**Kick-off: a six-axis arm that works without a fence**

The integrators who buy from our catalogue automate machine tending in small factories, where there is often no room for a fence. We will offer them a six-axis robot arm with a touch-sensing safety skin. It is a premium product: safe stopping and long service come before price. Plan for 150 a year.

**Work**
- 9 kg at the tool face, and 1,101 mm reach from the base's axis to the wrist centre.
- Top speeds, from base to tool: 300, 225, 330, 360, 360 and 433°/s. The base turns at least 150° each way.
- Return to a point within ±0.05 mm.
- Two shifts a day, indoors, 5 to 40 °C, with dust and coolant splashes (IP54).

**People**
- Every moving link that can strike someone senses touch. A 10 N touch opens the safety circuit within 10 ms.
- With people near, the arm runs at up to 0.5 m/s and must stop within the skin's give.
- ISO 10218-1 applies; the stop function needs ISO 13849-1 PL d.
- No finger traps between links.
- Users change torn skin without tools.
- A mechanical stop catches an overrun on every axis.

**Fit**
- 65 kg at most, on a pedestal top 240 mm square. It has four M10 bolts on 170 x 170 mm and two 6 mm pins at (70, 93) and (-70, -93) from the centre.
- Tool face to ISO 9409-1-31.5-4-M5. Eight signal cores and 6 bar air must reach the forearm inside the arm.
- Our present cabinet supplies 230 V servo outputs, 24 V for brakes, RS-485 with battery-backed 24 V, and 0.6 A at 24 V for the skin.

We have machining, sheet metal, welding, printing and assembly in house. Regular suppliers do castings, forgings, extrusions, plastics, rubber, foam, coatings and circuit boards.

**Design reasoning**

## What 9 kg at full stretch asks of the joints

The shoulder sits 25 mm ahead of the base's axis. The links are 560 and 515 mm, with a 25 mm offset at the elbow: 25 + 560 + √(515² + 25²) = 1,101 mm. The tool face lies 90 mm further out.

At full stretch the load alone puts 88 N x 1.165 m = 103 N·m on the shoulder and 88 N x 0.605 m = 53 N·m on the elbow. With the arm's own weight I estimate a little over nine tenths of rated torque on both.

| Axis | Motor and reduction | Rated / peak, N·m | Static need, N·m | Motor at top speed |
|---|---|---|---|---|
| A1 | 750 W, belt 40:30, 80:1 | 204 / 395 | none about a vertical axis | 5,333 rpm |
| A2 | 1,000 W, 120:1 | 281 / 459 | about 255 | 4,500 rpm |
| A3 | 400 W, belt 1:1, 100:1 | 102 / 204 | over 92 | 5,500 rpm |
| A4 | 150 W, belt 40:22, 50:1 | 34 / 73 | 8 from the load | 5,455 rpm |
| A5 | 150 W, belt 36:22, 50:1 | 29 / 44 | 8 from the load | 4,909 rpm |
| A6 | 100 W, 80:1 | 14 / 30 | none for a centred load | 5,773 rpm |

All motors stay under their 6,000 rpm limit. The size 32 reducers of A1 and A2 turn at 4,000 and 4,500 rpm, of 4,800 allowed.

## Four choices that shape the arm

| Choice | Taken | Alternative | Why it loses |
|---|---|---|---|
| Reducers | strain wave | planetary | 1 arcminute of play is 0.32 mm at 1,101 mm; the target is ±0.05 |
| Elbow motor | crosswise, 200 mm down the link arm, with a belt | on the elbow's axis | reducer and motor would end 49 + 46 + 122 = 217 mm from the middle; the belt's cover ends at 128 |
| Links | hollow aluminium castings, walls about 7 mm | welded steel boxes | even a 3 mm steel wall weighs 23.6 kg/m², against 18.9 |
| Skin | air-filled foam pads | thin sensing film | at 0.5 m/s the arm moves over 4 mm before the circuit opens, more than a film can give |

## Leading the cables through the joints

Motor leads, tool signals and air run inside. A1 and A4 therefore have hollow reducers, with the motor beside them on a belt. Plastic tubes, which turn only with the driven link, keep the harness off the spinning shafts: 31 mm bore in A1, 17 mm in A4.

A2 has no belt. Its motor lies in the link arm's hub and reaches through a 110 mm bore into the left cheek. The harness passes flat over the motor in a trough, 2 mm clear of it. At A3 and A5 the reducer takes one cheek of a fork, and a hollow trunnion in a ball bearing takes the other; the harness goes through the trunnion.

At rest, A1's crossed-roller bearing carries about 270 N·m of tilt, and about 470 at A2's peak torque, of 580 allowed. A4's carries 46 at rest, of 187. Neither needs a second bearing for that. In a crash on A2, though, a buffer that crushes at 55 MPa can tilt A1's with 55 x 302 x 0.0635 = 1,055 N·m. On A3 the buffer crushes at 55 x 128 x 0.056 = 394 N·m, much of which tilts A4's. Both static ratings must be checked against this, and stronger bearings fitted if they fall short.

Between its clamps the harness has 400 mm to twist 170° with A1, which is 425° a metre, and 525 mm for 150° at A4. All leads are torsion-rated, but robot cable commonly bears 360° a metre at most. A1 therefore needs 170 / 360 = 0.47 m between its clamps. The leads' life is to be tested.

## Stops that give way before the castings do

A1 meets a steel blade. A2, A3, A4 and A5 end on nylon buffers, 1° past the software limit. On A2, peak drive and weight together press with 714 N·m / 63.5 mm = 11.2 kN on 302 mm², or 37 MPa. After a crash at speed, buffers and blade are changed.

Without a stop, an overrun on A4 could wind up the harness until a lead breaks, so A4 turns 150° each way and no full turn. Its dog is cast on the forearm, and its stop lies under five of the reducer's screws. Peak drive and the load's weight press with 81 N·m / 45 mm = 1.8 kN on 68 mm², or about 27 MPa. To change these buffers, the forearm must come off.

## A skin in twelve pads

One skin can't span moving joints, and a tear would disable all of it. Twelve pads cover link arm, elbow and forearm. Each is open-pore foam in an airtight skin, with a pump that holds it 10 mbar above the room; a touch raises the pressure. Two safety channels run through all twelve pads, and either one stops the arm when it opens.

Each pad snaps onto two studs and meets spring pins, so there is no plug to pull. Over the hard bases the foam is about 12 mm thick or more. Twelve pads take at most 12 x 40 mA = 0.48 A.

Rigid guards fill the gaps that close: a collar over the base, a saddle and two shoulder guards at A2, shells and a ring at the wrist.

## Pieces, and what 150 a year allows

Sand casting suits the volume, and its cores form closed hollows that can't be milled. It asks for draft, even walls and stock on machined faces. Opposite seats of the A2 joint are cut in one set-up, so that they line up.

| Pieces | Material | Process |
|---|---|---|
| Base, rear box, column, link arm, elbow housing, forearm, wrist body, fork covers | A356 | sand cast, milled, powder coated |
| Torque cover, seal cap, motor adapters | 6061-T6 | turned, drilled |
| Gear carrier; motor blocks | 6061-T6 | milled from plate; sawn |
| A2 axle, trunnions; A2 dog, A2 and A4 stops | 7075-T6 | turned; milled |
| Reducer hubs, tool flange | 42CrMo4 | turned, drilled |
| Pulleys | 6061-T6 | turned, teeth milled |
| A1 stop blade | S355 | laser cut, drilled |
| Motor plates; lids | S235 or 5052; 5052 | laser cut |
| Guard tubes, trunnion liner | acetal | turned |
| Gaskets, stop pads | NBR | laser cut |
| Pads | polyurethane foam | moulded, skin sprayed on |
| Seam strips; hood strip | foam | moulded; laser cut |
| Circuit boards | FR4 | reflowed |
| Large pad supports | ABS | filament printed |
| Pad bases, small supports, holders, column bracket, harness guide, buffers, shoulder guards, wrist ring | PA12 | powder printed |
| Collar halves, wrist shells | ABS | injection moulded |
| Saddle guard | PETG | filament printed |

Motors with brakes and resolvers, reducers, belts, bearings, seals and connectors are bought. The A6 motor is a short build to order.

## Building it round a finished harness

Reducers and motors are prepared on the bench. The column is bolted to A1 through a 70 mm hatch. The A2 axle waits in its bearing while the link arm is lowered between the cheeks, and is then drawn into the hub. The harness is laid with its plugs on through the empty bore, and the A2 drive slides in under it. Elbow, forearm and wrist follow, then covers, guards and pads.

For service, the A2 drive comes out to one side as a unit and leaves the harness in place. Motor plates slide 2 mm each way to tension the belts, and a side lid opens the A4 belt. These jobs part a joint from its brake, so the arm must first be slung or propped.

## Verdict on each target

- **Reach 1,101 mm:** met.
- **Payload 9 kg:** met for short holds at full stretch (255 of 459 N·m peak on A2, 92 of 204 on A3), with the load's centre at the tool face. A centre 100 mm further out adds 8.8 N·m and takes A3 to about its rated torque. A2 and A3 have under a tenth of rated torque in hand there, so long holds may trip the motors' thermal protectors. The time it can hold must be worked out from the weighed parts and the motors' heat at 40 °C. If that is too short for the work, both need larger drives, and A2's a wider shoulder.
- **Speeds:** within every motor's speed limit, but to be tested under load. Lifting 9 kg at full stretch and top speed asks A2 for 255 N·m x 3.93 rad/s / 0.8 = 1,250 W and A3 for about 660 W, above their 1,000 and 400 W ratings, so it can only be done in short bursts.
- **Base turn:** 170° each way by the stops, but missed by the harness, which even 150° twists by 375° a metre; it needs the longer stretch.
- **±0.05 mm:** to be tested.
- **65 kg:** to be weighed; I estimate 59 kg, 4 kg of it for the skin.
- **Pedestal, bolts and pins:** met, with a 208 mm square foot, 11 mm holes on 170 x 170 mm and 6 mm ones at (70, 93) and (-70, -93). The rear box and its lead holder overhang the back edge by about 170 mm, which must stay free.
- **Tool face, signals, air:** met; the standard's four M5 threads and three more lie on a 31.5 mm circle, and eight poles and a 10 bar hose end on the forearm.
- **Cabinet and skin supply:** met with twelve pads, 0.48 A; three more would take all of the 0.6 A.
- **Touch on every link:** missed. The column, the wrist and the tool flange have no pads. The column needs them, and so does the wrist, in a wider fork; the wrist's must also shield the flange, which no lead reaches. Still to be checked are the added weight on A2 and A3, and whether three more pads will do, which is all that the supply can feed: (0.6 - 0.48) / 0.04.
- **10 N and 10 ms:** to be tested; I estimate 8.7 ms.
- **Stop from 0.5 m/s within the foam:** missed when the loaded arm moves down at full stretch. About 8 mm remain after the circuit opens, which asks for 0.5² / (2 x 0.008) = 16 m/s². The load alone then takes 9 x 16 x 1.165 = 168 N·m on top of 255 N·m of weight, and the arm's own mass needs more than the 36 N·m that A2 has left at its peak. The brakes also need time to close, so the safe speed must be found by test; a safety-rated limit in the controller must hold the arm to it near people. At full speed the foam can't absorb the stop, so the arm must be sold with two safety laser scanners and their own 24 V supply, which the parts list still lacks. From opposite corners of the pedestal they watch every side, and slow the arm before anyone comes within reach.
- **ISO 10218-1 and PL d:** to be tested, and PL d also worked out from the failure rates of all that lies between pad and brake; the software of the pads and of the speed limit is still to be written.
- **Finger traps:** guarded, to be tested with a probe.
- **Skin change without tools:** met by the snaps for ten pads, missed for the two upper arm pads. Their upper ends lie under the elbow pads' supports, and each support is held by two screws that must come out first. Fasteners that turn by hand must replace them, with room for their heads in the elbow pads' bases and a seal in place of the thread locker. The skin's lead, which is fixed in the supports, needs slack to let them come away.
- **Stop on every axis:** missed. A6 has none, so an overrun there could damage a tool's leads. It needs a dog and buffers, for which its travel must shrink to less than a full turn; room for them has still to be found in the wrist. The crash energy on the others is to be tested.
- **IP54, 5 to 40 °C, two shifts:** to be tested. The reducers' life isn't shown, and must be worked out from the torques and speeds of a tending cycle.
- **Cost:** not costed.

One more trade-off: the skin's own thin lead crosses several joints in loops outside the arm, and can snag. Each loop therefore gets a plug, not drawn yet, that parts at a light pull: that frees a caught hand, opens both channels and stops the arm. The pull is to be tested.

## Not yet an arm to stand beside

The model that follows doesn't have the pads for column and wrist, the hand fasteners for the elbow pads' supports, the stop for A6, A1's longer harness, the loops' plugs or the scanners. The arm can't be released until all of them are made, the open sums are done and the open tests are passed.

design.py (build123d, millimetres) builds the pieces and their assembly, and ends with product, the parts list, where each made piece names the folder of its shop programs. Its other words: bodies: what moves as one, the first standing still; joins: how the copies of a body hold; joints: a tree, each at 0 in the pose drawn; couples: gears, screws, belts and cables; cables: drawn only; order: each copy with the way it comes from, and how far; show: about six seconds of the product at work; stands: false if it is held, hung or bolted down; mounted: what a wall, door or bench holds; yearly: how many are made in a year; spec: the ratings, loads, sizes and flows of such a product; drives: what moves each axis; tools: tool points with their payload. Part 1 of 5:

FILE: design.py
"""Six-axis arm of 1101 mm reach to its wrist centre, in a pressure-sensing safety skin. In every link's own frame the arm faces -x and the drive side is +y."""

import contextlib
import functools
import math
from collections import defaultdict, namedtuple

from build123d import *


# ---------------------------------------------------------------- axes and pose
SHOULDER_X, SHOULDER_Z = -25, 400
ARM_LENGTH, ELBOW_OFFSET, WRIST_X, FLANGE_X = 560, 25, -515, -90
ARM_LEAN, FOREARM_DIP, WRIST_BEND = 21, 5, 35

WORLD = Location()
ARM = Pos(SHOULDER_X, 0, SHOULDER_Z) * Rot(0, ARM_LEAN, 0)
ELBOW = ARM * Pos(0, 0, ARM_LENGTH) * Rot(0, -ARM_LEAN - FOREARM_DIP, 0)
FOREARM = ELBOW * Pos(0, 0, ELBOW_OFFSET)
WRIST = FOREARM * Pos(WRIST_X, 0, 0) * Rot(0, -WRIST_BEND, 0)

# ---------------------------------------------------------------- skin
# A row is (station, from, to, from, to, fullness): upright bodies give z, y, x and lying ones x, y, z.
ARM_PAD_ROWS = [(60, -100, 100, -82, 103, 4.3), (215, -101, 101, -83, 100, 4.2), (300, -103, 103, -81, 97, 4), (410, -103, 103, -72, 90, 3.5)]
ELBOW_PAD_ROWS = [(279, 76, 151, -68, 84, 2.8), (420, 64, 151, -82, 95, 2.8), (500, 57, 150, -96, 101, 2.8), (660, 56, 149, -101, 101, 2.8)]
HOOD_ROWS = [(-207, -77, 77, -84, 79, 4.2), (-120, -79, 79, -85, 79, 4.2), (-30, -80, 80, -92, 72, 4.2), (118, -80, 80, -96, 60, 4.2)]
NECK_ROWS = [(-304, -89, 89, -83, 83, 4), (-221, -78, 78, -82, 82, 4.2)]
FORK_ROWS = [(-588, 44, 120, -72, 72, 2.8), (-470, 38, 120, -74, 74, 3), (-435, 16, 120, -76, 76, 3.3), (-400, -18, 117, -79, 79, 3.6), (-350, -60, 108, -81, 81, 3.9), (-305, -89, 89, -83, 83, 4)]
SCOOP_ROWS = [(-572, 108, 160, -48, 48, 2.4), (-460, 98, 158, -39, 39, 2.5), (-400, 87, 147, -32, 32, 3)]
HUMP_ROWS = [(-418, -24, 24, 40, 70, 4), (-403, -29, 29, 40, 89, 4), (-374, -32, 32, 40, 92, 4), (-336, -30, 30, 40, 79, 4)]
ELBOW_PAD_ENDS, HOOD_END, FORK_TIP, SCOOP_TIP = (62, 100), 75, 72, 55
PAD_EDGE, STRIP_SUNK, HOOD_STRIP = 3, 2, 4
ARM_PAD_OUTLINE = [(1.5, 69, 6), (43, 69, 8), (54, 104, 22), (120, 104), (120, 260), (88, 277, 30), (64, 335, 150), (52, 397, 5), (30, 381, 40), (1.5, 379, 6)]
ARM_SEAM_X, ARM_SEAM_Z, ARM_SEAM_R, ARM_SEAM_GAP, ARM_BAND = 5, 208, 290, 6, (196, 224)
ARM_ROOM, SHANK_ROOM = 62, 81  # the half depth of the room in the arm pads, and its reach behind the shank
HOOD_HALF, HOOD_HEM, HOOD_CHEEK, FORK_SLOT_X, WINDOW_X = 50, -75, 70, -428, -400
DOCK_HALF, DOCK_WIDTH, DOCK_SCREW_X, SUPPORT, CHANNEL = 41, 36, 28, 3, (8, 15)
STUD, STUD_D, SNAP_BARB, SNAP_BEAM, PAD_BASE, PLENUM, SEAM = (30.5, -10.5), 5, 0.45, (15, 1, 1.8), 4, 2, 0.9
PAD_BOARD, BOARD_THICKNESS, PAD_BOARD_Z = (42, 30), 1.6, 4
CONTACT_BLOCK, CONTACT_X, CONTACT_PITCH, GLUE_LINE, SKIN_LEAD = (8, 32, 2.8), sum(CHANNEL) / 2, 2.54, 0.1, 2.8
LAMP_X, LAMP_WELLS = -17.2, {"arm": 31, "elbow": 19, "hood": 22, "belly": 20, "neck": 29, "belt": 18, "cable": 23}  # heights over the docks
HOLDER_LENGTH, ELBOW_LEAD_X, ELBOW_HOLDER, FORK_HOLDER, BRACKET_HOLDER = 40, -21, (0, -92, 640), (-320, 0, 58), (9, -135, 347)
COLLAR_R, COLLAR_BORE, COLLAR_Z, COLLAR_TOP, COLLAR_SEAT, COLLAR_SCREW = 149, 117, 221, 263, 105, (135, 248)
MOULDED_WALL, INSIDE_ROUND, SHUT_OFF, COLLAR_SLIT = 3, 1.5, 5, 1.14
BRACKET_Y, BRACKET_WALL, HOOK_PLATE, WRIST_SHELL_R = -124, 6, 9, 51

# ---------------------------------------------------------------- castings
FOOT, FOOT_TOP, FOOT_PAD, FOOT_RELIEF, FOOT_HOLES, FOOT_SEAT, FOOT_PIN = 104, 23, 40, 5, (85, 85), 19, (70, -93)
BASE_TOP, BARREL_R, NECK_X, BOX_END, BOX_PANEL_X = 238, 108, 170, 231, 206
DECK_Z, DECK, DECK_SEAT, DECK_UNDERSIDE, FLOOR_SEAT, COLLAR_GROOVE = 188, 12, 193, 174, 192, (COLLAR_Z - 0.15, 10.3)
BOX_SECTION = [(0, 216), (54, 214, 6), (63, 204, 6), (63, 76, 6), (47, -10)]
COLUMN_ROWS = [*((z, -113, 113, -113, 113, 2) for z in (200, 240, 275)), (335, -120, 120, -150, 130, 2.3), (400, -125, 125, -195, 150, 2.6), (495, -118, 118, -205, 155, 2.6)]
COLUMN_Z, CHEEK_R, CHEEK_Y, CHEEK_DRAFT, CHEEK_BACK, SADDLE_Y, SADDLE_Z = 240, 85, 48, 6, 10, 56, 298
COLUMN_WALL, COLUMN_FLOOR, HATCH_D, SADDLE_WALL, SADDLE_DECK, CHEEK_BORE, TORQUE_COVER_Y = 7, 254, 70, 8, 4, 141, 110
BRACKET_BOSS = (10, 15)  # diameter and length of the bosses behind the bracket's lower screws
HUB_R, HUB_Y, GATE_FLAT = 83, 46, 83.5
TRUNK_X, TRUNK_Y, SHANK_Y, CROTCH_Z, HUB_BORE, ADAPTER_FLANGE, ADAPTER_WEB = 58, 66, 41, 400, 110, 6, 10
AXLE_D, AXLE_GRIP, HUB_WALL = 120, 20, 24  # the axle's length in the hub's left wall, and that wall
GUIDE_HALF, GUIDE_Y, GUIDE_Z, GUIDE_WALL, GUIDE_TIE_Y = 22, (-86, -14), 42, 1.5, -77  # the harness's trough over the A2 motor
ELBOW_Y, ELBOW_FRONT, ELBOW_REAR, ELBOW_TOP, ELBOW_BELLY, BELLY_END, CARRIER_PILOT = 51, -191, 78, 54, -61, -102, 86
FOREARM_X, FOREARM_NECK, FOREARM_WALL_X, FOREARM_CROTCH, PLUG_D = -240, 51, -252, -432, 46
WRIST_R, WRIST_Y, NOSE_D, NOSE_X, NOSE_FLOOR, CAP_D, CAP_X, RING_X = 45, 41, 81, -70, -38, 82, -83, -63
RECESS, COVER_WALL, DRAFT = 2, 3.5, 1.5
GASKET, THIN_GASKET, UNSQUEEZED = 1, 0.5, 1.2  # as fitted; the sheet is 1.2 times as thick

# ---------------------------------------------------------------- end stops
# Pitch axes count upward and backward: A2 from upright, A3 and A5 from straight. Each buffer is met OVERRUN degrees past the controller's limit.
LIMITS, OVERRUN = {"A1": (-170, 170), "A2": (-103, 83), "A3": (-134, 107), "A4": (-150, 150), "A5": (-120, 120), "A6": (-350, 350)}, 1
STOP_R, STOP_X, STOP_PLATE, STOP_FOOT, STOP_BLADE, STOP_PAD = 88, 76, 15, (30, 13), (18, 10), (15, 8, 1)  # A1: the foot's half width and height, the blade at root and tip
# A2, A3 and A5 end on nylon buffers. The drive's peak torque and the loaded arm's weight together press them with 37, 41 and 33 MPa, which they bear.
# From about 55 MPa they crush, take up an overrun at full speed (193, 84 and 2 J) within half their length, and are then changed.
SECTOR_RADII, SECTOR_HEIGHT, DOG_HALF, A2_STOP_HALF, A2_BUFFER_HEIGHT = (57.2, 69.8), 31, 36, 25, 24  # A2
DOG_DOWEL, STOP_DOWEL, SECTOR_DOWEL_SEAT = (6, 40), (6, 20), 10
ELBOW_DOG_R, REBATE_R, REBATE_DEPTH, BUFFER_WIDTH, BUFFER_ARC = 56, 45, 11, 21, 17  # A3
A4_DOG_HALF, A4_DOG_LENGTH, A4_NOSE_HALF, A4_FOOT, A4_NOSE = 11, 19, 10, 4, 18  # A4: the forearm's dog, then the stop's nose and the heights of its foot and nose; the buffers bear 27 MPa
WRIST_PIN, WRIST_PIN_R, WRIST_GROOVE, WRIST_BUFFER_ARC = (6, 32), 36.5, (8, 8.5), 18  # A5

# ---------------------------------------------------------------- drives
Gear = namedtuple("Gear", "size od pilot seat back rear pcd screw count out out_pcd out_screw out_angles bore spline dowel grams")  # dowel: circle and angle of its hole
# A1 and A4 have no second bearing, and take light hat-type hollow-shaft units. Their large crossed-roller rings allow 580 and 187 N m of tilt; stretched out with 9 kg they carry 270 and 46.
HAT_32 = Gear(32, 147, 123, 28, 42, 100, 132, 5, 12, 110, 100, 5, 16, 36, 80, None, 3600)
HAT_20 = Gear(20, 95, 80, 20, 30, 50, 87, 3, 12, 68, 62, 3, 16, 21, 54, None, 1100)
# The others have the housings of the catalogue's cup-type units. Input shafts, output threads and dowel holes are made to order.
EIGHT_SCREWS = [22.5 + 45 * k for k in range(8)]
GEAR_32 = Gear(32, 138, 113, 40, 54, 100, 125, 6, 12, 80, 55, 10, EIGHT_SCREWS, 32, 80, (66, 0), 3200)
GEAR_25 = Gear(25, 107, 86, 34, 46, 67, 96, 5, 8, 58, 42, 8, EIGHT_SCREWS, 20, 58, (48, 0), 1500)
GEAR_17 = Gear(17, 79, 63, 26, 36, 58, 71, 4, 6, 48, 36, 4, EIGHT_SCREWS, 16, 48, (38, 0), 700)
GEAR_14 = Gear(14, 73, 56, 22, 30, 38, 65, 4, 6, 38, 21, 4, EIGHT_SCREWS[::2], 11, 38, (21, 22.5), 520)
# A steel hub brings a hat-type unit's wide bolt circle in to one that a driver reaches through the link.
Hub = namedtuple("Hub", "gear od height out out_pcd out_screw out_angles dowel")
A1_HUB, A4_HUB = Hub(HAT_32, 116, 12, 80, 55, 8, range(15, 360, 30), (71, 0)), Hub(HAT_20, 72, 10, 48, 36, 4, EIGHT_SCREWS, (39, 0))
DOWEL, DOWEL_SEAT = (4, 10), 6.5
# The motors have catalogue frames, pilots and shafts; their flange holes are tapped to order. A6 takes a short-build one, which its maker builds to order from frameless parts.
Motor = namedtuple("Motor", "watts frame corner pcd screw pilot shaft reach stator brake sensor grams")
MOTOR_1000 = Motor(1000, 80, 100, 90, 5, 70, 19, 30, 97, 30, 22, 3600)
MOTOR_750 = Motor(750, 80, 100, 90, 5, 70, 19, 30, 84, 30, 22, 3100)
MOTOR_400 = Motor(400, 60, 80, 70, 4, 50, 14, 30, 74, 28, 20, 1700)
MOTOR_150 = Motor(150, 40, 53, 46, 3, 30, 8, 25, 60, 22, 18, 700)
MOTOR_100 = Motor(100, 40, 53, 46, 3, 30, 8, 20, 38, 15, 13, 480)
Pulley = namedtuple("Pulley", "pitch teeth width bore hub_d hub screw recess", defaults=(0,))  # with a recess the screw goes into the shaft's end, else it is a set screw
A1_GEAR_PULLEY, A1_MOTOR_PULLEY = Pulley(5, 40, 13, 45, 56, 8, 4), Pulley(5, 30, 13, 19, 34, 8, 4)
A3_PULLEY = Pulley(5, 24, 13, 14, 28, 8, 4)
A4_GEAR_PULLEY, WRIST_GEAR_PULLEY, WRIST_MOTOR_PULLEY = Pulley(3, 40, 10, 28, 0, 0, 3), Pulley(3, 36, 10, 8, 0, 0, 4, 3), Pulley(3, 22, 10, 8, 15, 6, 3)
PULLEY_FLANGE, MOTOR_PILOT, PLAY, WIDE_PLAY, PRESS, BOND = 1.5, 2.5, 0.04, 0.14, 0.02, 0.03
KEYS = {8: (3, 1.2), 14: (5, 2), 19: (6, 2.5), 28: (3, 1.2), 45: (5, 2)}  # shaft: width, height above it
STUB_KEY = (2, 0.8)  # DIN 6885 2 x 2, on the A5 reducer's 8 mm stub, which has an end thread under it
END_WASHER = (4.3, 12, 1)  # ISO 7093
Bearing = namedtuple("Bearing", "code bore od width grams")
A2_BEARING, A3_BEARING, A5_BEARING = Bearing(61824, AXLE_D, 150, 16, 550), Bearing(61812, 60, 78, 10, 105), Bearing(61809, 45, 58, 7, 40)
Belt = namedtuple("Belt", "gear motor driven driver span teeth_z plate_z plate hollow")  # z from the reducer's output face
A1_BELT = Belt(HAT_32, MOTOR_750, A1_GEAR_PULLEY, A1_MOTOR_PULLEY, 74.6, 58, 79, 6, HAT_32.bore)
A3_BELT = Belt(GEAR_25, MOTOR_400, A3_PULLEY, A3_PULLEY, 200, 52.5, GEAR_25.seat, 5, 0)
A4_BELT = Belt(HAT_20, MOTOR_150, A4_GEAR_PULLEY, WRIST_MOTOR_PULLEY, 33.4, 47, 69, 4, HAT_20.bore)
A5_BELT = Belt(GEAR_17, MOTOR_150, WRIST_GEAR_PULLEY, WRIST_MOTOR_PULLEY, 126, 42.5, GEAR_17.seat, 3, 0)
BELT_TRAVEL = 2  # each way
# The A1 and A4 motor plates stand on two aluminium blocks, which lead the motor's heat into the casting.
Block = namedtuple("Block", "x y length width height screws screw")  # screws: their distance
BLOCKS = {HAT_32.size: Block(45, 48, 38, 20, 25, 24, 5), HAT_20.size: Block(3, 29, 36, 12, 25, 22, 4)}
PITCH = {3: 0.5, 4: 0.7, 5: 0.8, 6: 1, 8: 1.25, 10: 1.5, 12: 1, 20: 1.5}
CLEAR = {3: 3.4, 4: 4.5, 5: 5.5, 6: 6.6, 8: 9, 10: 11}
HEAD = {3: 5.5, 4: 7, 5: 8.5, 6: 10, 8: 13, 10: 16}


# ================================================================ sculpted bodies
def oval(station, y0, y1, v0, v1, fullness, upright):
    """A closed section; fullness 2 is an ellipse, 4 a square with soft corners."""
    points = []
    for k in range(24):
        c, s = -math.cos(k * math.pi / 12), math.sin(k * math.pi / 12)
        r = (abs(c) ** fullness + abs(s) ** fullness) ** (-1 / fullness)
        y, v = (y0 + y1 + (y1 - y0) * r * c) / 2, (v0 + v1 + (v1 - v0) * r * s) / 2
        points.append((v, y, station) if upright else (station, y, v))
    return Wire([Edge.make_spline(points, periodic=True, parameters=list(range(25)))])


def domed(row, depth):
    """Rows that close an end over depth."""
    station, y0, y1, v0, v1, fullness = row
    y, v = (y0 + y1) / 2, (v0 + v1) / 2
    return [(station + depth * (1 - math.sqrt(1 - f * f)), y + (y0 - y) * f, y + (y1 - y) * f, v + (v0 - v) * f, v + (v1 - v) * f, fullness)
            for f in (0.12, 0.2, 0.3, 0.4, 0.5, 0.6, 0.7, 0.8, 0.87, 0.93, 0.97, 0.99, 1)]


def evened(rows, count):
    """Rows at even steps, on curves through the given ones that never overshoot."""
    steps = [math.hypot(b[0] - a[0], max(abs(v - u) for u, v in zip(a[1:5], b[1:5]))) for a, b in zip(rows, rows[1:])]
    rates = [[(v - u) / h for u, v in zip(a, b)] for a, b, h in zip(rows, rows[1:], steps)]
    slopes = [rates[0], *([2 * p * q / (p + q) if p * q > 0 else 0 for p, q in zip(a, b)] for a, b in zip(rates, rates[1:])), rates[-1]]
    for i in range(count):
        s, k = i * sum(steps) / (count - 1), 0
        while k < len(steps) - 1 and s > steps[k]:
            s, k = s - steps[k], k + 1
        t, h = s / steps[k], steps[k]
        yield [(1 + 2 * t) * (1 - t) ** 2 * a + t * (1 - t) ** 2 * h * p + t * t * (3 - 2 * t) * b + t * t * (t - 1) * h * q for a, b, p, q in zip(rows[k], rows[k + 1], slopes[k], slopes[k + 1])]


def body(rows, wall=0, start=0, end=0, upright=False):
    """A smooth solid through rows, wall inside them; start and end dome it over that depth."""
    rows = [(s, y0 + wall, y1 - wall, v0 + wall, v1 - wall, n) for s, y0, y1, v0, v1, n in rows]
    if start:
        rows = domed((rows[0][0] + wall, *rows[0][1:]), start - wall) + rows[1:]
    if end:
        rows = rows[:-1] + domed((rows[-1][0] - wall, *rows[-1][1:]), wall - end)[::-1]
    return Solid.make_loft([oval(*row, upright) for row in evened(rows, 26 if start or end else 3 * len(rows) - 4)])


# ================================================================ common features
CUT, KEEP = Mode.SUBTRACT, Mode.INTERSECT
FROM_FACE = (Align.CENTER, Align.CENTER, Align.MIN)


def side(y, x=0, z=0, out=1):
    """A work plane across y that looks toward out; its x is the link's."""
    return Plane((x, y, z), x_dir=(1, 0, 0), z_dir=(0, out, 0))


def across(x, y=0, z=0, out=1):
    """A work plane across x that looks toward out; its x points down."""
    return Plane((x, y, z), x_dir=(0, 0, -1), z_dir=(out, 0, 0))


def level(z, x=0, y=0, out=1):
    """A level work plane that looks toward out."""
    return Plane((x, y, z), x_dir=(1, 0, 0), z_dir=(0, 0, out))


def block(x0, x1, y0, y1, z0, z1, mode=Mode.ADD, radius=0, along=Axis.X, at=Plane.XY):
    """A block between limits, with the edges along one axis rounded."""
    box = Solid.make_box(x1 - x0, y1 - y0, z1 - z0, Plane((x0, y0, z0)))
    add(at * (box.fillet(radius, box.edges().filter_by(along)) if radius else box), mode=mode)


def disc(at, d, z0, z1, mode=Mode.ADD, points=((0, 0),)):
    """Round bosses or bores on a work plane."""
    add([at * Solid.make_cylinder(d / 2, z1 - z0, Plane((x, y, z0))) for x, y in points], mode=mode)


def turned(profile, at=Plane.XY, mode=Mode.ADD):
    """Revolves corners (radius, z) about the work plane's normal."""
    face = Face(Wire.make_polygon([(r, 0, z) for r, z in profile]))
    add(at * Solid.revolve(face, 360, Axis.Z), mode=mode)


def prism(at, outline, z0, z1, mode=Mode.ADD, taper=0):
    """Extrudes an outline from z0 to z1 above a work plane."""
    for face in outline.faces():
        extrude(at.offset(z0) * face, abs(z1 - z0), dir=at.z_dir * math.copysign(1, z1 - z0), taper=taper, mode=mode)


def lobe(r0, r1, span):
    """The outline round two circles, the second span along x."""
    s = (r0 - r1) / span
    c = math.sqrt(1 - s * s)
    with BuildSketch() as outline:
        with BuildLine():
            first = ThreePointArc((r0 * s, r0 * c), (-r0, 0), (r0 * s, -r0 * c))
            second = ThreePointArc((span + r1 * s, -r1 * c), (span + r1, 0), (span + r1 * s, r1 * c))
            Line(first @ 1, second @ 0)
            Line(second @ 1, first @ 0)
        make_face()
    return outline.sketch


def rounded(corners, grow=0):
    """An outline through corners (x, y) or (x, y, radius), grown all round."""
    with BuildSketch() as outline:
        with BuildLine():
            Polyline(*[c[:2] for c in corners], close=True)
        make_face()
        for x, y, radius in (c for c in corners if len(c) > 2):
            fillet(outline.vertices().sort_by_distance((x, y, 0))[0], radius)
        if grow:
            offset(amount=grow, kind=Kind.INTERSECTION)
    return outline.sketch


def skin_edges(part):
    """The edges round a body's largest sculpted face."""
    skin = max(part.faces().filter_by(GeomType.BSPLINE), key=lambda face: face.area)
    others = [edge for face in part.faces() if not face.is_same(skin) for edge in face.edges()]
    return [edge for edge in skin.edges() if any(edge.is_same(other) for other in others)]


def cushion(x0, x1, y0, y1, z0, z1, radius, mode=Mode.ADD):
    """A block with all its edges rounded."""
    box = Solid.make_box(x1 - x0, y1 - y0, z1 - z0, Plane((x0, y0, z0)))
    add(box.fillet(radius, box.edges()), mode=mode)


def drafted(outline, half, edge=0, at=Plane.XZ, mode=Mode.ADD):
    """An outline on the parting plane, drawn out to both sides with draft."""
    with BuildPart() as slab:
        for way in (1, -1):
            prism(at, outline, 0, way * half, taper=DRAFT)
        if edge:
            fillet(slab.edges().group_by(Axis.Y)[0] + slab.edges().group_by(Axis.Y)[-1], edge)
    add(slab.part, mode=mode)


def faced(x0, x1, z0, z1, half, stock):
    """Trims a casting to its machined end faces; their stock carries the draft."""
    if stock:
        drafted(rounded([(x0, z0), (x1, z0), (x1, z1), (x0, z1)], stock - 1 + half * math.tan(math.radians(DRAFT))), half, mode=KEEP)
    else:
        block(x0, x1, -half, half, z0, z1, KEEP)


def circle(pcd, angles):
    """Points on a bolt circle, at given angles or evenly spaced."""
    angles = [360 * k / angles for k in range(angles)] if isinstance(angles, int) else angles
    return [(pcd / 2 * math.cos(math.radians(a)), pcd / 2 * math.sin(math.radians(a))) for a in angles]


def spun(at, angle):
    """A work plane turned about its normal."""
    return Plane(at.location * Rot(0, 0, angle))


def sector(r0, r1, half):
    """Part of a ring, half degrees to each side of x."""
    with BuildSketch() as outline:
        with BuildLine():
            inner, outer = (CenterArc((0, 0), r, -half, 2 * half) for r in (r0, r1))
            for end in (0, 1):
                Line(inner @ end, outer @ end)
        make_face()
    return outline.sketch


def grid(x, y):
    return [(x, y), (-x, y), (-x, -y), (x, -y)]


# at looks out of the mouth; seat is (diameter, height) of a counterbore above it.
Holes = namedtuple("Holes", "at points d depth kind through seat", defaults=("plain", True, None))
Bore = namedtuple("Bore", "at d depth")
LEAD_IN = 0.5


def taps(at, points, d, depth, through=False, seat=None):
    return Holes(at, points, d, depth, "tap", through, seat)


def passing(tapped, grip, depth=None, seat=None):
    """The clearance holes over tapped ones."""
    return Holes(tapped.at.offset(grip), tapped.points, CLEAR[tapped.d], depth or grip, seat=seat)


def each(holes, height):
    return [Plane(holes.at.from_local_coords((x, y, height)), holes.at.x_dir, holes.at.z_dir) for x, y in holes.points]


def drill(*patterns):
    for holes in patterns:
        if holes.seat:
            disc(holes.at, holes.seat[0], 0, holes.seat[1], CUT, holes.points)
        disc(holes.at, holes.d, -holes.depth - 0.5 * holes.through, 0.01, CUT, holes.points)
        if holes.kind == "tap" and not holes.through:
            disc(holes.at, holes.d - PITCH[holes.d], -holes.depth - 2.5 * PITCH[holes.d], 0, CUT, holes.points)


def bore(*seats):
    for at, d, depth in seats:
        turned([(0, 0), (d / 2 + LEAD_IN, 0), (d / 2, -LEAD_IN), (d / 2, -depth), (0, -depth)], at, CUT)


def broken(profile):
    """Turns corners (radius, z, chamfer) into plain corners."""
    out = []
    for before, corner, after in zip(profile[-1:] + profile, profile, profile[1:] + profile[:1]):
        for toward in (before, after) if len(corner) > 2 else (None,):
            share = corner[2] / math.dist(corner[:2], toward[:2]) if toward else 0
            out.append(tuple(round(c + (t - c) * share, 4) for c, t in zip(corner[:2], toward or corner)))
    return out


# ================================================================ seats and hole patterns
def gear_taps(at, gear, depth, through=False):
    return taps(at, circle(gear.pcd, gear.count), gear.screw, depth, through)


def output_taps(at, gear):
    """The threads in a reducer's output, whose face lies on at."""
    return taps(Plane(at.origin, at.x_dir, -at.z_dir), circle(gear.out_pcd, gear.out_angles), gear.out_screw, 2 * gear.out_screw + 1)


def dowel_seat(at, gear):
    """The hole for the dowel that clocks a link on its reducer or hub; at looks out of the link."""
    return Holes(at, circle(gear.dowel[0], gear.dowel[1:]), DOWEL[0], DOWEL_SEAT, "ream", False)


def dowel_way(seat):
    """The hole in which a dowel's free end slides."""
    return seat._replace(at=Plane(seat.at.origin, seat.at.x_dir, -seat.at.z_dir), points=[(x, -y) for x, y in seat.points], d=seat.d + 0.1, depth=DOWEL[1] + 1 - seat.depth, kind="plain")


def motor_taps(at, motor):
    return taps(at, circle(motor.pcd, (45, 135, 225, 315)), motor.screw, 2.5 * motor.screw)


def shaft_tap(at, motor):
    """The thread in the end of a motor's shaft."""
    screw = {8: 3, 14: 5, 19: 6}[motor.shaft]
    return taps(at.offset(motor.reach), [(0, 0)], screw, 2.5 * screw)


def hung(belt):
    """True where the motor plate stands on blocks behind the reducer."""
    return belt.plate_z > belt.gear.back


def plate_taps(at, belt):
    if hung(belt):
        seat = BLOCKS[belt.gear.size]
        foot = belt.plate_z - seat.height
        return taps(at.offset(foot), [(seat.x + x, y) for x, y in grid(seat.screws / 2, seat.y)], seat.screw, foot - belt.gear.back, True)
    motor = belt.motor
    return taps(at.offset(belt.plate_z), [(belt.span - motor.frame / 4 + x, y) for x, y in grid(motor.frame / 4, motor.frame / 2 + 9)], motor.screw, 3 * motor.screw)


def gauge_hole(at):
    """One of the two parallel holes beside an axis, which take the mastering gauge's pins at that axis's reference angle."""
    return Holes(at.offset(1), [(0, 0)], 3, 5, "ream", False)


def half_sweep(axis, dog=0, radius=1):
    """Half the angle that a dog of that diameter sweeps between its buffers."""
    low, high = LIMITS[axis]
    return (high - low) / 2 + OVERRUN + math.degrees(math.asin(dog / 2 / radius))


# Each reducer's output face: z runs toward its input, x toward its motor.
A1_FACE = level(DECK_Z + HAT_32.back, out=-1)
A2_FACE = side(HUB_Y + ADAPTER_FLANGE + GEAR_32.back, out=-1)
A3_FACE = Plane((0, ELBOW_Y - RECESS, ARM_LENGTH), (0, 0, -1), (0, 1, 0))
A4_FACE = across(FOREARM_X - RECESS + A4_HUB.height)
A5_FACE = side(WRIST_Y - RECESS, WRIST_X)
A6_FACE = across(FLANGE_X + 14)
COLUMN_FACE, FOREARM_FACE = A1_FACE.offset(-A1_HUB.height), A4_FACE.offset(-A4_HUB.height)

# A fork carries a reducer in one cheek and a trunnion in the other, each under a cover.
Fork = namedtuple("Fork", "face belt bearing r0 r1 gap half stations clip clip_at earth_at")
ARM_FORK = Fork(A3_FACE, A3_BELT, A3_BEARING, 66, 53, ELBOW_Y + 2, 83, (45, 125), 20, (160, -17), (178, 42))
WRIST_FORK = Fork(A5_FACE, A5_BELT, A5_BEARING, 47, 40, WRIST_Y + 2, 65, (33, 87), 10, (90, 0), (95, -19))
ARM_COVER, BELT_COVER, CABLE_COVER = (44, 18), (33, 12), (16, 6)  # height, edge radius
FORK_CROWN, TRUNNION_FLANGE, COVER_GRIP, LINER_D, LINER_BORE = 2.5, 4, 8, 41, 38


def cheek(fork, out, y=None):
    """The plane of a cheek's outer face, x toward the motor."""
    origin = fork.face.origin
    return Plane((origin.X, out * (fork.half if y is None else y), origin.Z), fork.face.x_dir, (0, out, 0))


def fork_outline(fork, grow=0):
    return lobe(fork.r0 + grow, fork.r1 + grow, fork.belt.span)


def cover_taps(fork, at):
    span, inset = fork.belt.span, 7
    flanks = [(x, way * round(fork.r0 + (fork.r1 - fork.r0) * x / span - inset)) for x in fork.stations for way in (1, -1)]
    return taps(at, flanks + [(span + fork.r1 - inset, 0)], 4, 9)


def trunnion_taps(fork, at):
    return taps(at, circle(fork.bearing.bore + 16, (45, 135, 225, 315)), 4, 9)


def clip_tap(fork):
    at = cheek(fork, -1)
    return taps(Plane(at.from_local_coords(fork.clip_at), at.y_dir, at.z_dir), [(0, 0)], 4, 8.5)


def earth_tap(fork):
    at = cheek(fork, -1)
    return taps(at.shift_origin(at.from_local_coords(fork.earth_at)), [(0, 0)], 4, 8.5)


def hub_earth_tap(fork, z, wall):
    """The earth point of the link that a fork carries, amid its reducer's screws."""
    return taps(side(fork.gap - 2 - RECESS - wall, 0, z, -1), [(0, 0)], 4, wall, True)


def fork_work(fork, out):
    """The bore and the tapped holes of one cheek."""
    at, gear = cheek(fork, out), fork.belt.gear
    if out > 0:
        return Bore(at, gear.pilot, fork.half - fork.gap), [cover_taps(fork, at), gear_taps(at, gear, 2.5 * gear.screw + 1.5), plate_taps(fork.face, fork.belt)]
    return Bore(at, fork.bearing.bore + 4, fork.half - fork.gap), [cover_taps(fork, at), trunnion_taps(fork, at), clip_tap(fork), earth_tap(fork), *[WRIST_PIN_HOLE] * (fork is WRIST_FORK)]


def hub_work(fork, z, wall):
    """Recess, screw holes, bearing seat and inner spot face of the link that a fork carries."""
    y, gear, bearing = fork.gap - 2, fork.belt.gear, fork.bearing
    holes = Holes(side(y - RECESS, 0, z), circle(gear.out_pcd, gear.out_angles), CLEAR[gear.out_screw], wall)
    return Bore(side(y, 0, z), gear.out, RECESS), holes, Bore(side(-y, 0, z, -1), bearing.od + BOND, bearing.width), gear.out_pcd + HEAD[gear.out_screw] + 3


def rim_seat(centre):
    """The counterbore for a guard tube's rim."""
    return Bore(centre.at, centre.d + 3, 2)


def dock_taps(at, depth=8, through=False):
    return taps(at, [(-DOCK_SCREW_X, 0), (DOCK_SCREW_X, 0)], 4, depth, through)


def twin(at):
    """The same seat on the other side of the arm."""
    return Plane((at.origin.X, -at.origin.Y, at.origin.Z), at.x_dir, -at.z_dir)


# The seats on which the pads dock.
LOWER_DOCK, UPPER_DOCK = side(TRUNK_Y, 0, 160), side(TRUNK_Y, 0, 240)
ARM_COVER_DOCK, BELT_COVER_DOCK = level(ARM_COVER[0], 100), level(BELT_COVER[0], 56)
CABLE_COVER_DOCK = Plane((0, 0, CABLE_COVER[0]), (0, 1, 0), (0, 0, 1))
ELBOW_DOCK = Plane(cheek(ARM_FORK, 1).offset(GASKET).location * ARM_COVER_DOCK.location)
BELT_DOCK = Plane(cheek(WRIST_FORK, 1).offset(GASKET).location * BELT_COVER_DOCK.location)
CABLE_DOCK = Plane(cheek(WRIST_FORK, 1).offset(GASKET).location * CABLE_COVER_DOCK.location)
HOOD_DOCK, BELLY_DOCK = level(ELBOW_TOP, -135), level(ELBOW_BELLY, -152, out=-1)
NECK_DOCK = Plane((-266, FOREARM_NECK, 0), (0, 0, -1), (0, 1, 0))

# Base and rear box
FOOT_BOLTS = Holes(level(FOOT_SEAT), grid(*FOOT_HOLES), CLEAR[10], FOOT_SEAT, seat=(21, 4))
FOOT_PINS = Holes(level(0, out=-1), grid(*FOOT_PIN)[::2], 6, FOOT_TOP - 1, "ream")  # for the two locating pins of the machine's frame, on the diagonal that has no earth stud
EARTH, EARTH_STUD = (-72, 96), 12  # the earth stud's lock nut bears on a spot face
EARTH_TAP = taps(level(0, *EARTH, -1), [(0, 0)], 5, FOOT_SEAT, True)
FLOOR_TAPS = taps(level(FOOT_RELIEF, out=-1), circle(176, (65, 115, 180, 245, 295)) + [(131, 0)], 4, 11, True)
FLOOR_PLATE, FLOOR_OPENING = (95, 139, 47), (80, 121, 42)  # radius, reach, half width
DECK_BORE = Bore(level(DECK_Z), HAT_32.rear, DECK)
DECK_TAPS = gear_taps(level(DECK_Z), HAT_32, DECK, True)
BLADE_TAPS = taps(level(DECK_Z, STOP_X + STOP_PLATE / 2), [(0, -21), (0, 21)], 8, DECK, True)
BASE_EARTH = taps(across(NECK_X, -47, 150), [(0, 0)], 4, 10)
EARTH_BAR, EARTH_TABS, TAB_TOP = (72, 10, 3), [7 * k for k in range(-3, 4)], 11
EARTH_BAR_TAPS = taps(across(NECK_X, 47.5, 148), circle(EARTH_BAR[0] - 10, 2), 4, 10)
BOX_TAPS = taps(across(NECK_X), [(-z, way * y) for y, z in ((51, 198), (53, 98), (40, 19)) for way in (1, -1)], 5, 10)
BOX_HOLES = passing(BOX_TAPS, 17, 16, (10, 44))
# X30 has the panel cut-out and screws of a size 6 B bulkhead housing, EN 175301-801.
POWER_TAPS, POWER_WINDOW = taps(across(BOX_PANEL_X, 0, 162), grid(16, 35), 4, 6, True), (35, 52, 3.5)
DATA_TAP = taps(across(BOX_PANEL_X, 0, 122), [(0, 0)], 20, 6, True)
USER_TAPS = taps(DATA_TAP.at, [(0, -28), (0, 28)], 12, 6, True)  # the tool's signals and air
SOCKET_EARTH = taps(level(-14, 0, -20, -1), [(0, 0)], 4, 8.5)  # in the back of the motor socket
HOOK_TAPS = taps(across(BOX_END, -22, 74), [(0, -8), (0, 8)], 4, 7, True)
RESOLVER_BOARD, BOARD_POINTS = (64, 80), grid(23, 33)
BOARD_TAPS = taps(across(190, 0, 62, -1), BOARD_POINTS, 3, 8)
PANEL = (43, 104, 187)  # half width, bottom, top

# Column
COLUMN_RECESS, COLUMN_CENTRE = Bore(level(COLUMN_Z, out=-1), A1_HUB.out, RECESS), Bore(COLUMN_FACE, 40, COLUMN_FLOOR - COLUMN_Z - RECESS)
COLUMN_HOLES = Holes(COLUMN_FACE, circle(A1_HUB.out_pcd, A1_HUB.out_angles), CLEAR[8], COLUMN_CENTRE.depth)
COLUMN_DOWEL = dowel_seat(COLUMN_FACE, A1_HUB)
STOP_TAP = taps(level(COLUMN_Z, -STOP_R, out=-1), [(0, 0)], 10, 18, True)
COLUMN_EARTH = taps(level(COLUMN_FLOOR - 2, -42, 50, -1), [(0, 0)], 4, 6, True)  # in the earth terminal on the floor
COLUMN_EARTH_HOLE = passing(COLUMN_EARTH, COLUMN_EARTH.at.origin.Z - COLUMN_Z)
SADDLE_TAPS = taps(level(SADDLE_Z, 64), [(0, -44), (0, 44)], 4, SADDLE_WALL, True)
CHEEK_SEAT = Bore(side(TORQUE_COVER_Y, SHOULDER_X, SHOULDER_Z), CHEEK_BORE, TORQUE_COVER_Y - CHEEK_Y)
CHEEK_PCD = 149
CHEEK_TAPS, CHEEK_DOWEL = taps(CHEEK_SEAT.at, circle(CHEEK_PCD, 20), 4, 9.5), Holes(CHEEK_SEAT.at, circle(CHEEK_PCD, (81,)), DOWEL[0], DOWEL_SEAT, "ream", False)
A2_BEARING_SEAT = Bore(side(-CHEEK_Y, SHOULDER_X, SHOULDER_Z), A2_BEARING.od + BOND, A2_BEARING.width + 1)
BRACKET_TAPS = taps(side(-110, 0, 280, -1), [(-12, 0), (12, 0)], 4, 10, seat=(12, 6))
BRACKET_TOP_TAP = taps(side(-120, -5, BRACKET_HOLDER[2], -1), [(0, 0)], 4, 7.5, True, (12, 6))

# The harness's tie mounts are screwed on from outside; the skin's lead goes in at the base's neck and comes out behind the bracket.
BASE_CLAMP, COLUMN_CLAMP = (taps(at, [(0, 0)], 4, 6.1, True) for at in (side(96, 0, 72), level(COLUMN_FLOOR - 2, 8, 70, -1)))
BASE_CLAMP_HOLE, COLUMN_CLAMP_HOLE = passing(BASE_CLAMP, 8, seat=(10, 2)), passing(COLUMN_CLAMP, COLUMN_EARTH_HOLE.depth)
ELBOW_CLAMP, FOREARM_CLAMP = (BASE_CLAMP._replace(at=spun(at, 90)) for at in (side(ELBOW_Y - 7, 52, -ELBOW_OFFSET), side(6 - FOREARM_NECK, -322, 0, -1)))
ELBOW_CLAMP_HOLE, FOREARM_CLAMP_HOLE = (passing(clamp, 5, seat=(10, 5)) for clamp in (ELBOW_CLAMP, FOREARM_CLAMP))
BASE_LEAD_HOLE, COLUMN_LEAD_HOLE = (Holes(at, [(0, 0)], 8, 10, seat=(14, 4)) for at in (level(215, 134), side(-117, BRACKET_HOLDER[0], BRACKET_HOLDER[2] - 16, -1)))

# A clip grips the skin's lead at each end of the loops behind A2, over A3 and under A4. Each plane's x points from the screw to the lead.
SKIN_CLIPS = {name: taps(Plane(at.location * shift), [(0, 0)], 4, 8, through) for name, at, shift, through in (
    ("back", spun(across(TRUNK_X, 0, 203), 90), Rot(0, -DRAFT, 0) * Pos(-12, 0), True),
    ("cheek", spun(level(ARM_LENGTH + ARM_FORK.r0 + FORK_CROWN), 180), Rot(DRAFT, 0, 0) * Pos(0, -75), False),
    ("top", level(ELBOW_TOP, -118), Pos(0, 33), True),
    ("belly", spun(level(ELBOW_BELLY, -182, out=-1), 90), Pos(30, 0), False),
    ("neck", spun(level(-50, -262, out=-1), -90), Rot(0, DRAFT, 0) * Pos(26, 0), True))}

# Hand holes in the back of the column's left cheek and of the link arm, for the A2 motor's plugs and for laying the harness through A2
HAND_HOLE = (64, 30)
COLUMN_HAND_HOLE = Plane(Pos(SHOULDER_X, -CHEEK_Y, SHOULDER_Z) * Rot(0, -CHEEK_BACK, 0) * Pos(CHEEK_R, 0, -30) * Rot(0, 0, -CHEEK_DRAFT) * across(0, -39).location)
ARM_HAND_HOLE = across(77, 0, 70)

# Link arm
HUB_SEAT, AXLE_SEAT = Bore(side(HUB_Y), HUB_BORE + WIDE_PLAY, 2 * HUB_Y), Bore(side(-HUB_Y, out=-1), AXLE_D + PLAY, AXLE_GRIP)
AXLE_TAP = taps(across(AXLE_D / 2, AXLE_GRIP / 2 - HUB_Y), [(0, 0)], 5, (AXLE_D - HUB_BORE) / 2, True)  # its screw holds the axle in the hub, and with its tip the harness guide
AXLE_HOLE = passing(AXLE_TAP, 16.5, seat=(9, 7))
HUB_TAPS = gear_taps(side(HUB_Y), GEAR_32, 14, True)
GUARD_TAPS = taps(side(SHANK_Y, 22, 111), [(-28, 0), (28, 0)], 4, 7, True)
# The A2 dog, the stop on the torque cover and its two buffers share the part of a turn that the axis leaves free.
# Dog and stop each stand on two hardened dowels, which carry the blow (50 kN in shear); their screws only hold them down.
A2_BUFFER_ARC, A2_STOP_ANGLE = 180 - half_sweep("A2") - DOG_HALF - A2_STOP_HALF, 180 + sum(LIMITS["A2"]) / 2
DOG_POINTS, A2_STOP_POINTS = circle(GEAR_32.pcd, (-30, 0, 30)), circle(GEAR_32.pcd, (-19, 0, 19))
DOG_DOWELS = Holes(HUB_TAPS.at, circle(GEAR_32.pcd, (-15, 15)), DOG_DOWEL[0], SECTOR_DOWEL_SEAT, "ream", False)
A2_STOP_DOWELS = DOG_DOWELS._replace(points=circle(GEAR_32.pcd, (-9.5, 9.5)))
REBATE, REBATE_HALF = spun(cheek(ARM_FORK, -1, ARM_FORK.gap), 180), half_sweep("A3", HEAD[10], ELBOW_DOG_R)

# Elbow housing, forearm and wrist
ELBOW_WALL, WRIST_WALL = 10, 9
CARRIER_SEAT = Bore(across(ELBOW_FRONT, out=-1), CARRIER_PILOT, 18)
CARRIER_TAPS = taps(CARRIER_SEAT.at, grid(39, 38), 6, 13)
LID_TAPS = taps(across(ELBOW_REAR, 0, -20), grid(36, 33), 4, 9.5)
BELT_LID_TAPS = taps(Plane((-133, 47, -4), (0, 0, -1), (0, 1, 0)), LID_TAPS.points, 4, 8, True)  # the way to the A4 belt
LID_OUTLINE, LID_OPENING, LID_SEAT = [(x, y, 8) for x, y in grid(43, 41)], [(x, y, 12) for x, y in grid(30, 27)], 42
ELBOW_DOG_TAP = taps(side(-ELBOW_Y, 0, -ELBOW_OFFSET, -1), circle(2 * ELBOW_DOG_R, (180 + sum(LIMITS["A3"]) / 2,)), 10, 18, True)
FOREARM_RECESS, FOREARM_CENTRE = Bore(across(FOREARM_X), A4_HUB.out, RECESS), Bore(FOREARM_FACE, 26, FOREARM_X - RECESS - FOREARM_WALL_X)
FOREARM_HOLES = Holes(FOREARM_FACE, circle(A4_HUB.out_pcd, A4_HUB.out_angles), CLEAR[4], FOREARM_CENTRE.depth)
FOREARM_DOWEL = dowel_seat(FOREARM_FACE, A4_HUB)
A4_BUFFER_ARC = 180 - half_sweep("A4") - A4_DOG_HALF - A4_NOSE_HALF
PORT_SEAT, PORT_PLATE, PORT_WINDOW, PORT_THREAD, PORT_POINTS = level(48, -352), (15, 29), (39, 19), 12, [(0, -10), (0, 10)]  # the tool's signals and air
PORT_TAPS = taps(PORT_SEAT, grid(10, 24), 3, 7, True)
WRIST_PIN_HOLE = Holes(cheek(WRIST_FORK, -1), [(WRIST_PIN_R, 0)], WRIST_PIN[0] - 0.03, WRIST_FORK.half - WRIST_FORK.gap, "ream")
WRIST_GROOVE_FLOOR, WRIST_STOP_HALF = side(WRIST_GROOVE[1] - WRIST_Y, out=-1), half_sweep("A5", WRIST_PIN[0], WRIST_PIN_R)
MOTOR_CLIP_TAP = taps(Plane((MOTOR_100.frame / 2, -3, 3 - MOTOR_100.stator), (0, -1, 1), (1, 0, 0)), [(0, 0)], 4, 7)  # in the A6 motor's rear shield, in line with the trunnion's bore
FORK_HOLDER_TAP = taps(level(FORK_HOLDER[2], FORK_HOLDER[0]), [(0, 0)], 4, 9)
NOSE_SEAT = Bore(across(NOSE_X, out=-1), GEAR_14.od, NOSE_FLOOR - NOSE_X)
NOSE_TAPS = gear_taps(across(NOSE_FLOOR, out=-1), GEAR_14, 8)
SHELL_TAPS = [taps(level(way * 32, -28, out=way), [(0, -22), (0, 22)], 3, 6, seat=(10, 10)) for way in (1, -1)]
CAP_TAPS = [taps(level(way * GEAR_14.od / 2, RING_X, out=way), [(0, 0)], 3, 8, True) for way in (1, -1)]
# The gauge drops in with A1, A2, A4 and A5 at 0 and A3 at -90; for A6 it goes from the wrist's hole to the tool flange's dowel hole.
GAUGE_HOLES = {name: [gauge_hole(at) for at in mouths] for name, mouths in {
    "Base": [across(COLLAR_SEAT, 0, COLLAR_Z + 5)],
    "Column": [across(113, 0, COLUMN_Z + 6), across(SHOULDER_X + CHEEK_R - 2.5, 72, SHOULDER_Z)],
    "Link arm": [across(HUB_R - 1.5, 39), across(ARM_FORK.r0 + 1, 66, ARM_LENGTH)],
    "Elbow housing": [across(ELBOW_REAR, 45, -ELBOW_OFFSET), level(ELBOW_TOP, ELBOW_FRONT + 9)],
    "Forearm": [level(50, FOREARM_X - 5), level(WRIST_FORK.r0 + 1, WRIST_X, 52)],
    "Wrist body": [level(WRIST_R - 1, 0, 37)]}.items()}


# ================================================================ castings
# Each has an outside, which the pattern forms, and a room, which the core forms; stock lies on the faces to be machined.
def box_section(grow=0):
    return rounded(BOX_SECTION + [(-y, *rest) for y, *rest in BOX_SECTION[:0:-1]], grow)


def floor_outline(radius, reach, half):
    with BuildSketch() as outline:
        Circle(radius)
        with Locations((reach / 2, 0)):
            RectangleRounded(reach, 2 * half, 8)
    return outline.sketch


def base_outside(stock=0):
    with BuildPart() as part:
        drafted(rounded([(-FOOT, -15), (FOOT, -15), (FOOT, FOOT_TOP), (-FOOT, FOOT_TOP)]), FOOT)
        fillet([edge for edge in part.edges().filter_by(Axis.Z) if abs(edge.center().Y) > 1], 8)
        turned([(0, -15), (102, -15), (103.5, FOOT_TOP), (BARREL_R, COLLAR_Z - 3.5), (BARREL_R, 250), (0, 250)])
        prism(Plane.YZ, box_section(), 60, NECK_X + 10)
        faced(-120, NECK_X, 0, BASE_TOP, 110, stock)
    return part.part


def base_room(stock=0):
    with BuildPart() as room:
        under, boss = DECK_Z - DECK, DECK_UNDERSIDE / 2
        turned(broken([(0, 16), (96, 16, 4), (100, under + 1, 3), (boss + 1, under + 1), (boss - 0.5, under), (boss - 2, under - 0.6 * stock), (0, under - 0.6 * stock)]))
        turned([(0, DECK_Z + stock), (DECK_SEAT / 2 - 3, DECK_Z + stock), (DECK_SEAT / 2 - 0.5, DECK_Z), (98, DECK_Z - 1), (98, BASE_TOP + 35), (0, BASE_TOP + 35)])
        block(-12, 12, -14, 14, 0, 10, CUT, 3, Axis.Z, BASE_CLAMP.at)
        disc(Plane.XY, DECK_BORE.d - 6, 150, 200)
        prism(Plane.XY, floor_outline(*FLOOR_OPENING), -35, 30)
        prism(Plane.YZ, rounded([(-44, 16, 5), (44, 16, 5), (55, 77), (55, under - 2, 5), (-55, under - 2, 5), (-55, 77)]), 60, NECK_X - 15)
        with BuildPart() as neck:  # follows the barrel, so that the wall between them is even
            block(80, NECK_X - 15, -54, 54, 150, 206)
            disc(Plane.XY, 2 * BARREL_R, 0, BASE_TOP, CUT)
            fillet(neck.edges(), 4)
        cushion(boss + 1, 125, -26, 26, 160, under + 2, 2)  # 4.5 mm over the motor's pulley, wherever the belt sets it
        block(140, NECK_X + 35, -41, 41, 30, 190, radius=14)
    return room.part

def make_base():
    with BuildPart() as part:
        add(base_outside())
        add(base_room(), mode=CUT)
        with BuildSketch():
            Rectangle(400, 400)
            with Locations(*grid(FOOT, FOOT)):
                Rectangle(2 * FOOT_PAD, 2 * FOOT_PAD, mode=CUT)
            Circle(FLOOR_SEAT / 2)
        extrude(amount=FOOT_RELIEF, mode=CUT)
        bottom, width = COLLAR_GROOVE
        turned([(COLLAR_SEAT, 0), (110, 0), (110, width), (COLLAR_SEAT, width)], level(bottom), CUT)
        bore(DECK_BORE)
        disc(level(FOOT_SEAT, *EARTH), FOOT_BOLTS.seat[0], 0, FOOT_BOLTS.seat[1], CUT)
        drill(FOOT_BOLTS, FOOT_PINS, EARTH_TAP, FLOOR_TAPS, DECK_TAPS, BLADE_TAPS, plate_taps(A1_FACE, A1_BELT))
        drill(BOX_TAPS, BASE_EARTH, EARTH_BAR_TAPS, BASE_CLAMP_HOLE, BASE_LEAD_HOLE, *GAUGE_HOLES["Base"])
    return part.part


def box_outline(grow=0):
    half = BOX_SECTION[:-1] + [(49.5, FOOT_RELIEF, 6)]
    return rounded(half + [(-y, *rest) for y, *rest in half[:0:-1]], grow)


def box_form(inset=0, back=0):
    with BuildPart() as form:
        loft([Plane.YZ.offset(NECK_X - 4) * box_outline(-inset), Plane.YZ.offset(BOX_END + 5) * box_outline(-inset - 1.3)], ruled=True)
        prism(Plane.XZ, rounded([(150, -10), (206 - back, -10), (BOX_END - back, 64), (BOX_END - back, 84), (204 - back, 230), (150, 230)]), -70, 70, KEEP)
    return form.part


def sink_panel(grow=0):
    half, bottom, top = PANEL
    prism(Plane.YZ, rounded([(-half, bottom, 9), (half, bottom, 9), (half, top, 9), (-half, top, 9)], 0.75 * grow), BOX_PANEL_X - grow, 240, CUT, -3)


def rear_box_outside(stock=0):
    with BuildPart() as part:
        add(box_form())
        block(100, NECK_X + GASKET - stock, -80, 80, -20, 240, CUT)
        sink_panel()
    return part.part


def rear_box_room(stock=0):
    with BuildPart() as room:
        add(box_form(4.5, 6))
        prism(Plane.YZ, box_outline(-5), NECK_X - 40, NECK_X)
        sink_panel(6)
        for down, y in BOX_TAPS.points:
            y0, y1 = sorted((y - math.copysign(8, y), 2 * y))
            block(NECK_X - 41, 240, y0, y1, -down - (40 if down > -50 else 8), -down + (40 if down < -150 else 8), CUT, 7.5)
        for seat in BOARD_TAPS.points:
            turned([(0, stock), (4, stock), (6, -70), (0, -70)], Plane(BOARD_TAPS.at.from_local_coords(seat), z_dir=BOARD_TAPS.at.z_dir), CUT)
    return room.part


def make_rear_box():
    with BuildPart() as part:
        add(rear_box_outside())
        add(rear_box_room(), mode=CUT)
        with BuildSketch(POWER_TAPS.at):
            RectangleRounded(*POWER_WINDOW)
        extrude(amount=-POWER_TAPS.depth, mode=CUT)
        drill(BOX_HOLES, POWER_TAPS, DATA_TAP, USER_TAPS, HOOK_TAPS, BOARD_TAPS)
    return part.part


@functools.cache
def column_form(wall=0):
    """The column's skirt and cheeks as one body: a keyhole profile within a barrel."""
    profiles = []
    for y in (-130, 0, 130):
        grow = -wall - (abs(y) - CHEEK_Y) * math.tan(math.radians(CHEEK_DRAFT))
        with BuildSketch(Plane.XZ.offset(y)) as profile:
            with BuildLine():
                crown = CenterArc((SHOULDER_X, SHOULDER_Z), CHEEK_R + grow, CHEEK_BACK, 190)
                front = Spline(crown @ 1, (-86 - grow, 318 + grow / 2), (-125, 277 + grow), tangents=(crown % 1, (-1, -0.3)))
                back = Spline((125, 277 + grow), (79 + grow, 320), *(crown @ 0 - (crown % 0) * run for run in (70, 50, 25, 0)), tangents=((-1, 0.5), crown % 0))
                Polyline(front @ 1, (-125, 215), (125, 215), back @ 0)
            make_face()
        profiles.append(profile.sketch)
    with BuildPart() as form:
        loft(profiles, ruled=True)
        add(body(COLUMN_ROWS, wall, upright=True), mode=KEEP)
        if not wall:
            fillet([edge for edge in form.edges() if edge.bounding_box().max.Z > 260 and abs(edge.center().Y) > 20 and edge.bounding_box().size.X > 5], 5)
    return form.part


def column_outside(stock=0):
    with BuildPart() as part:
        add(column_form())
        faced(-150, 150, COLUMN_Z, 520, 128, stock)
    return part.part


def hand_hole(at):
    with BuildSketch(at) as outline:
        SlotOverall(*HAND_HOLE)
    extrude(outline.sketch, 14, both=True)


def column_room(stock=0):
    axis = side(0, SHOULDER_X, SHOULDER_Z)
    with BuildPart() as gap:
        prism(Plane.YZ, rounded([(-SADDLE_Y, SADDLE_Z, 7), (SADDLE_Y, SADDLE_Z, 7), (SADDLE_Y, 322, 20), (CHEEK_Y, 338, 20), (CHEEK_Y, 520), (-CHEEK_Y, 520), (-CHEEK_Y, 338, 20), (-SADDLE_Y, 322, 20)]), -145, 145)
        cushion(25, 140, -SADDLE_Y, SADDLE_Y, SADDLE_Z + 10, SHOULDER_Z, 7)
        for out in (1, -1):
            disc(side(out * CHEEK_Y, SHOULDER_X, SHOULDER_Z, out), 2 * CHEEK_R - 8, 0, 20, CUT)
    with BuildPart() as room:
        add(column_form(COLUMN_WALL))
        block(-150, 150, -150, 150, 200, COLUMN_FLOOR - 2, CUT)
        turned([(0, 245), (36, 245), (33.5, COLUMN_FLOOR), (33.5, COLUMN_FLOOR + stock + 0.1), (0, COLUMN_FLOOR + stock + 0.1)], mode=CUT)
        block(-150, 150, -SADDLE_Y - COLUMN_WALL, SADDLE_Y + COLUMN_WALL, SADDLE_Z - SADDLE_WALL, 530, CUT, 12)
        disc(axis, 2 * CHEEK_R - 8, -70, 130, CUT)
        disc(STOP_TAP.at, 24, -STOP_TAP.depth, 0, CUT)
        disc(BRACKET_TAPS.at, BRACKET_BOSS[0], -BRACKET_BOSS[1], 0, CUT, BRACKET_TAPS.points)
        add(gap.part)
        disc(axis, 133, -75, 150)
        disc(axis, A2_BEARING.od - 7, -75, 0)
        disc(Plane.XY, COLUMN_CENTRE.d - 6, COLUMN_Z - 35, 270)
        disc(Plane.XY, HATCH_D, 280, 305)
        hand_hole(COLUMN_HAND_HOLE)
    return room.part


def make_column():
    with BuildPart() as part:
        add(column_outside())
        add(column_room(), mode=CUT)
        disc(CHEEK_SEAT.at, 160, 0, 30, CUT)
        disc(level(COLUMN_FLOOR), 69, 0, 5, CUT)
        disc(A2_BEARING_SEAT.at, A2_BEARING_SEAT.d, -A2_BEARING_SEAT.depth, 1, CUT)
        bore(COLUMN_RECESS, COLUMN_CENTRE, rim_seat(COLUMN_CENTRE), CHEEK_SEAT)
        drill(COLUMN_HOLES, COLUMN_DOWEL, STOP_TAP, CHEEK_TAPS, CHEEK_DOWEL, BRACKET_TAPS, BRACKET_TOP_TAP, SADDLE_TAPS)
        drill(COLUMN_EARTH_HOLE, COLUMN_CLAMP_HOLE, COLUMN_LEAD_HOLE, *GAUGE_HOLES["Column"])
    return part.part


def fork_slab(fork, stock):
    """The two cheeks and the motor bay between them."""
    drafted(fork_outline(fork, FORK_CROWN), fork.half + stock, at=cheek(fork, 1, 0))


def fork_pockets(fork, x0, x1, half):
    for out in (1, -1):
        prism(cheek(fork, out, fork.gap + 8), rounded([(x0, -half, 10), (x1, -half, 10), (x1, half, 10), (x0, half, 10)]), 0, 40, CUT, -5)


def fork_openings(fork):
    """The cored bores and motor windows of both cheeks."""
    reach, span, half = fork.half + 25, fork.belt.span, fork.belt.motor.frame / 2 + 2.5
    for out in (1, -1):
        disc(cheek(fork, out, 0), fork_work(fork, out)[0].d - 6, 0, reach)
    block(span - half, span + half, -half, half, -reach, reach, radius=half / 3, along=Axis.Z, at=cheek(fork, 1, 0))


def machine_fork(fork):
    for out in (1, -1):
        seat, holes = fork_work(fork, out)
        bore(seat)
        drill(*holes)


def shank_outline(grow=0):
    return rounded([(-55, 10, 20), (77, 10, 20), (77, 112, 30), (40, 160, 20), (-55, 160, 20)], grow)


def trunk_outline(grow=0):
    return rounded([(-TRUNK_X, 120, 20), (TRUNK_X, 120, 20), (TRUNK_X, 300, 200), (48, 385, 20), (-48, 385, 20), (-TRUNK_X, 300, 200)], grow)


def link_arm_outside(stock=0):
    with BuildPart() as part:
        turned([(0, -HUB_Y), (HUB_R - 4, -HUB_Y), (HUB_R - 1.5, 2.5 - HUB_Y), (HUB_R - 1, -28), (HUB_R + 1, -13), (HUB_R + 1.4, 0), (HUB_R + 1, 13), (HUB_R - 1, 28), (HUB_R - 1.5, HUB_Y - 2.5), (HUB_R - 4 - stock, HUB_Y + stock), (0, HUB_Y + stock)], side(0))
        drafted(shank_outline(), SHANK_Y, 8)
        drafted(trunk_outline(), TRUNK_Y, 16)
        fork_slab(ARM_FORK, stock)
        fork_pockets(ARM_FORK, 62, 152, 38)
    return part.part
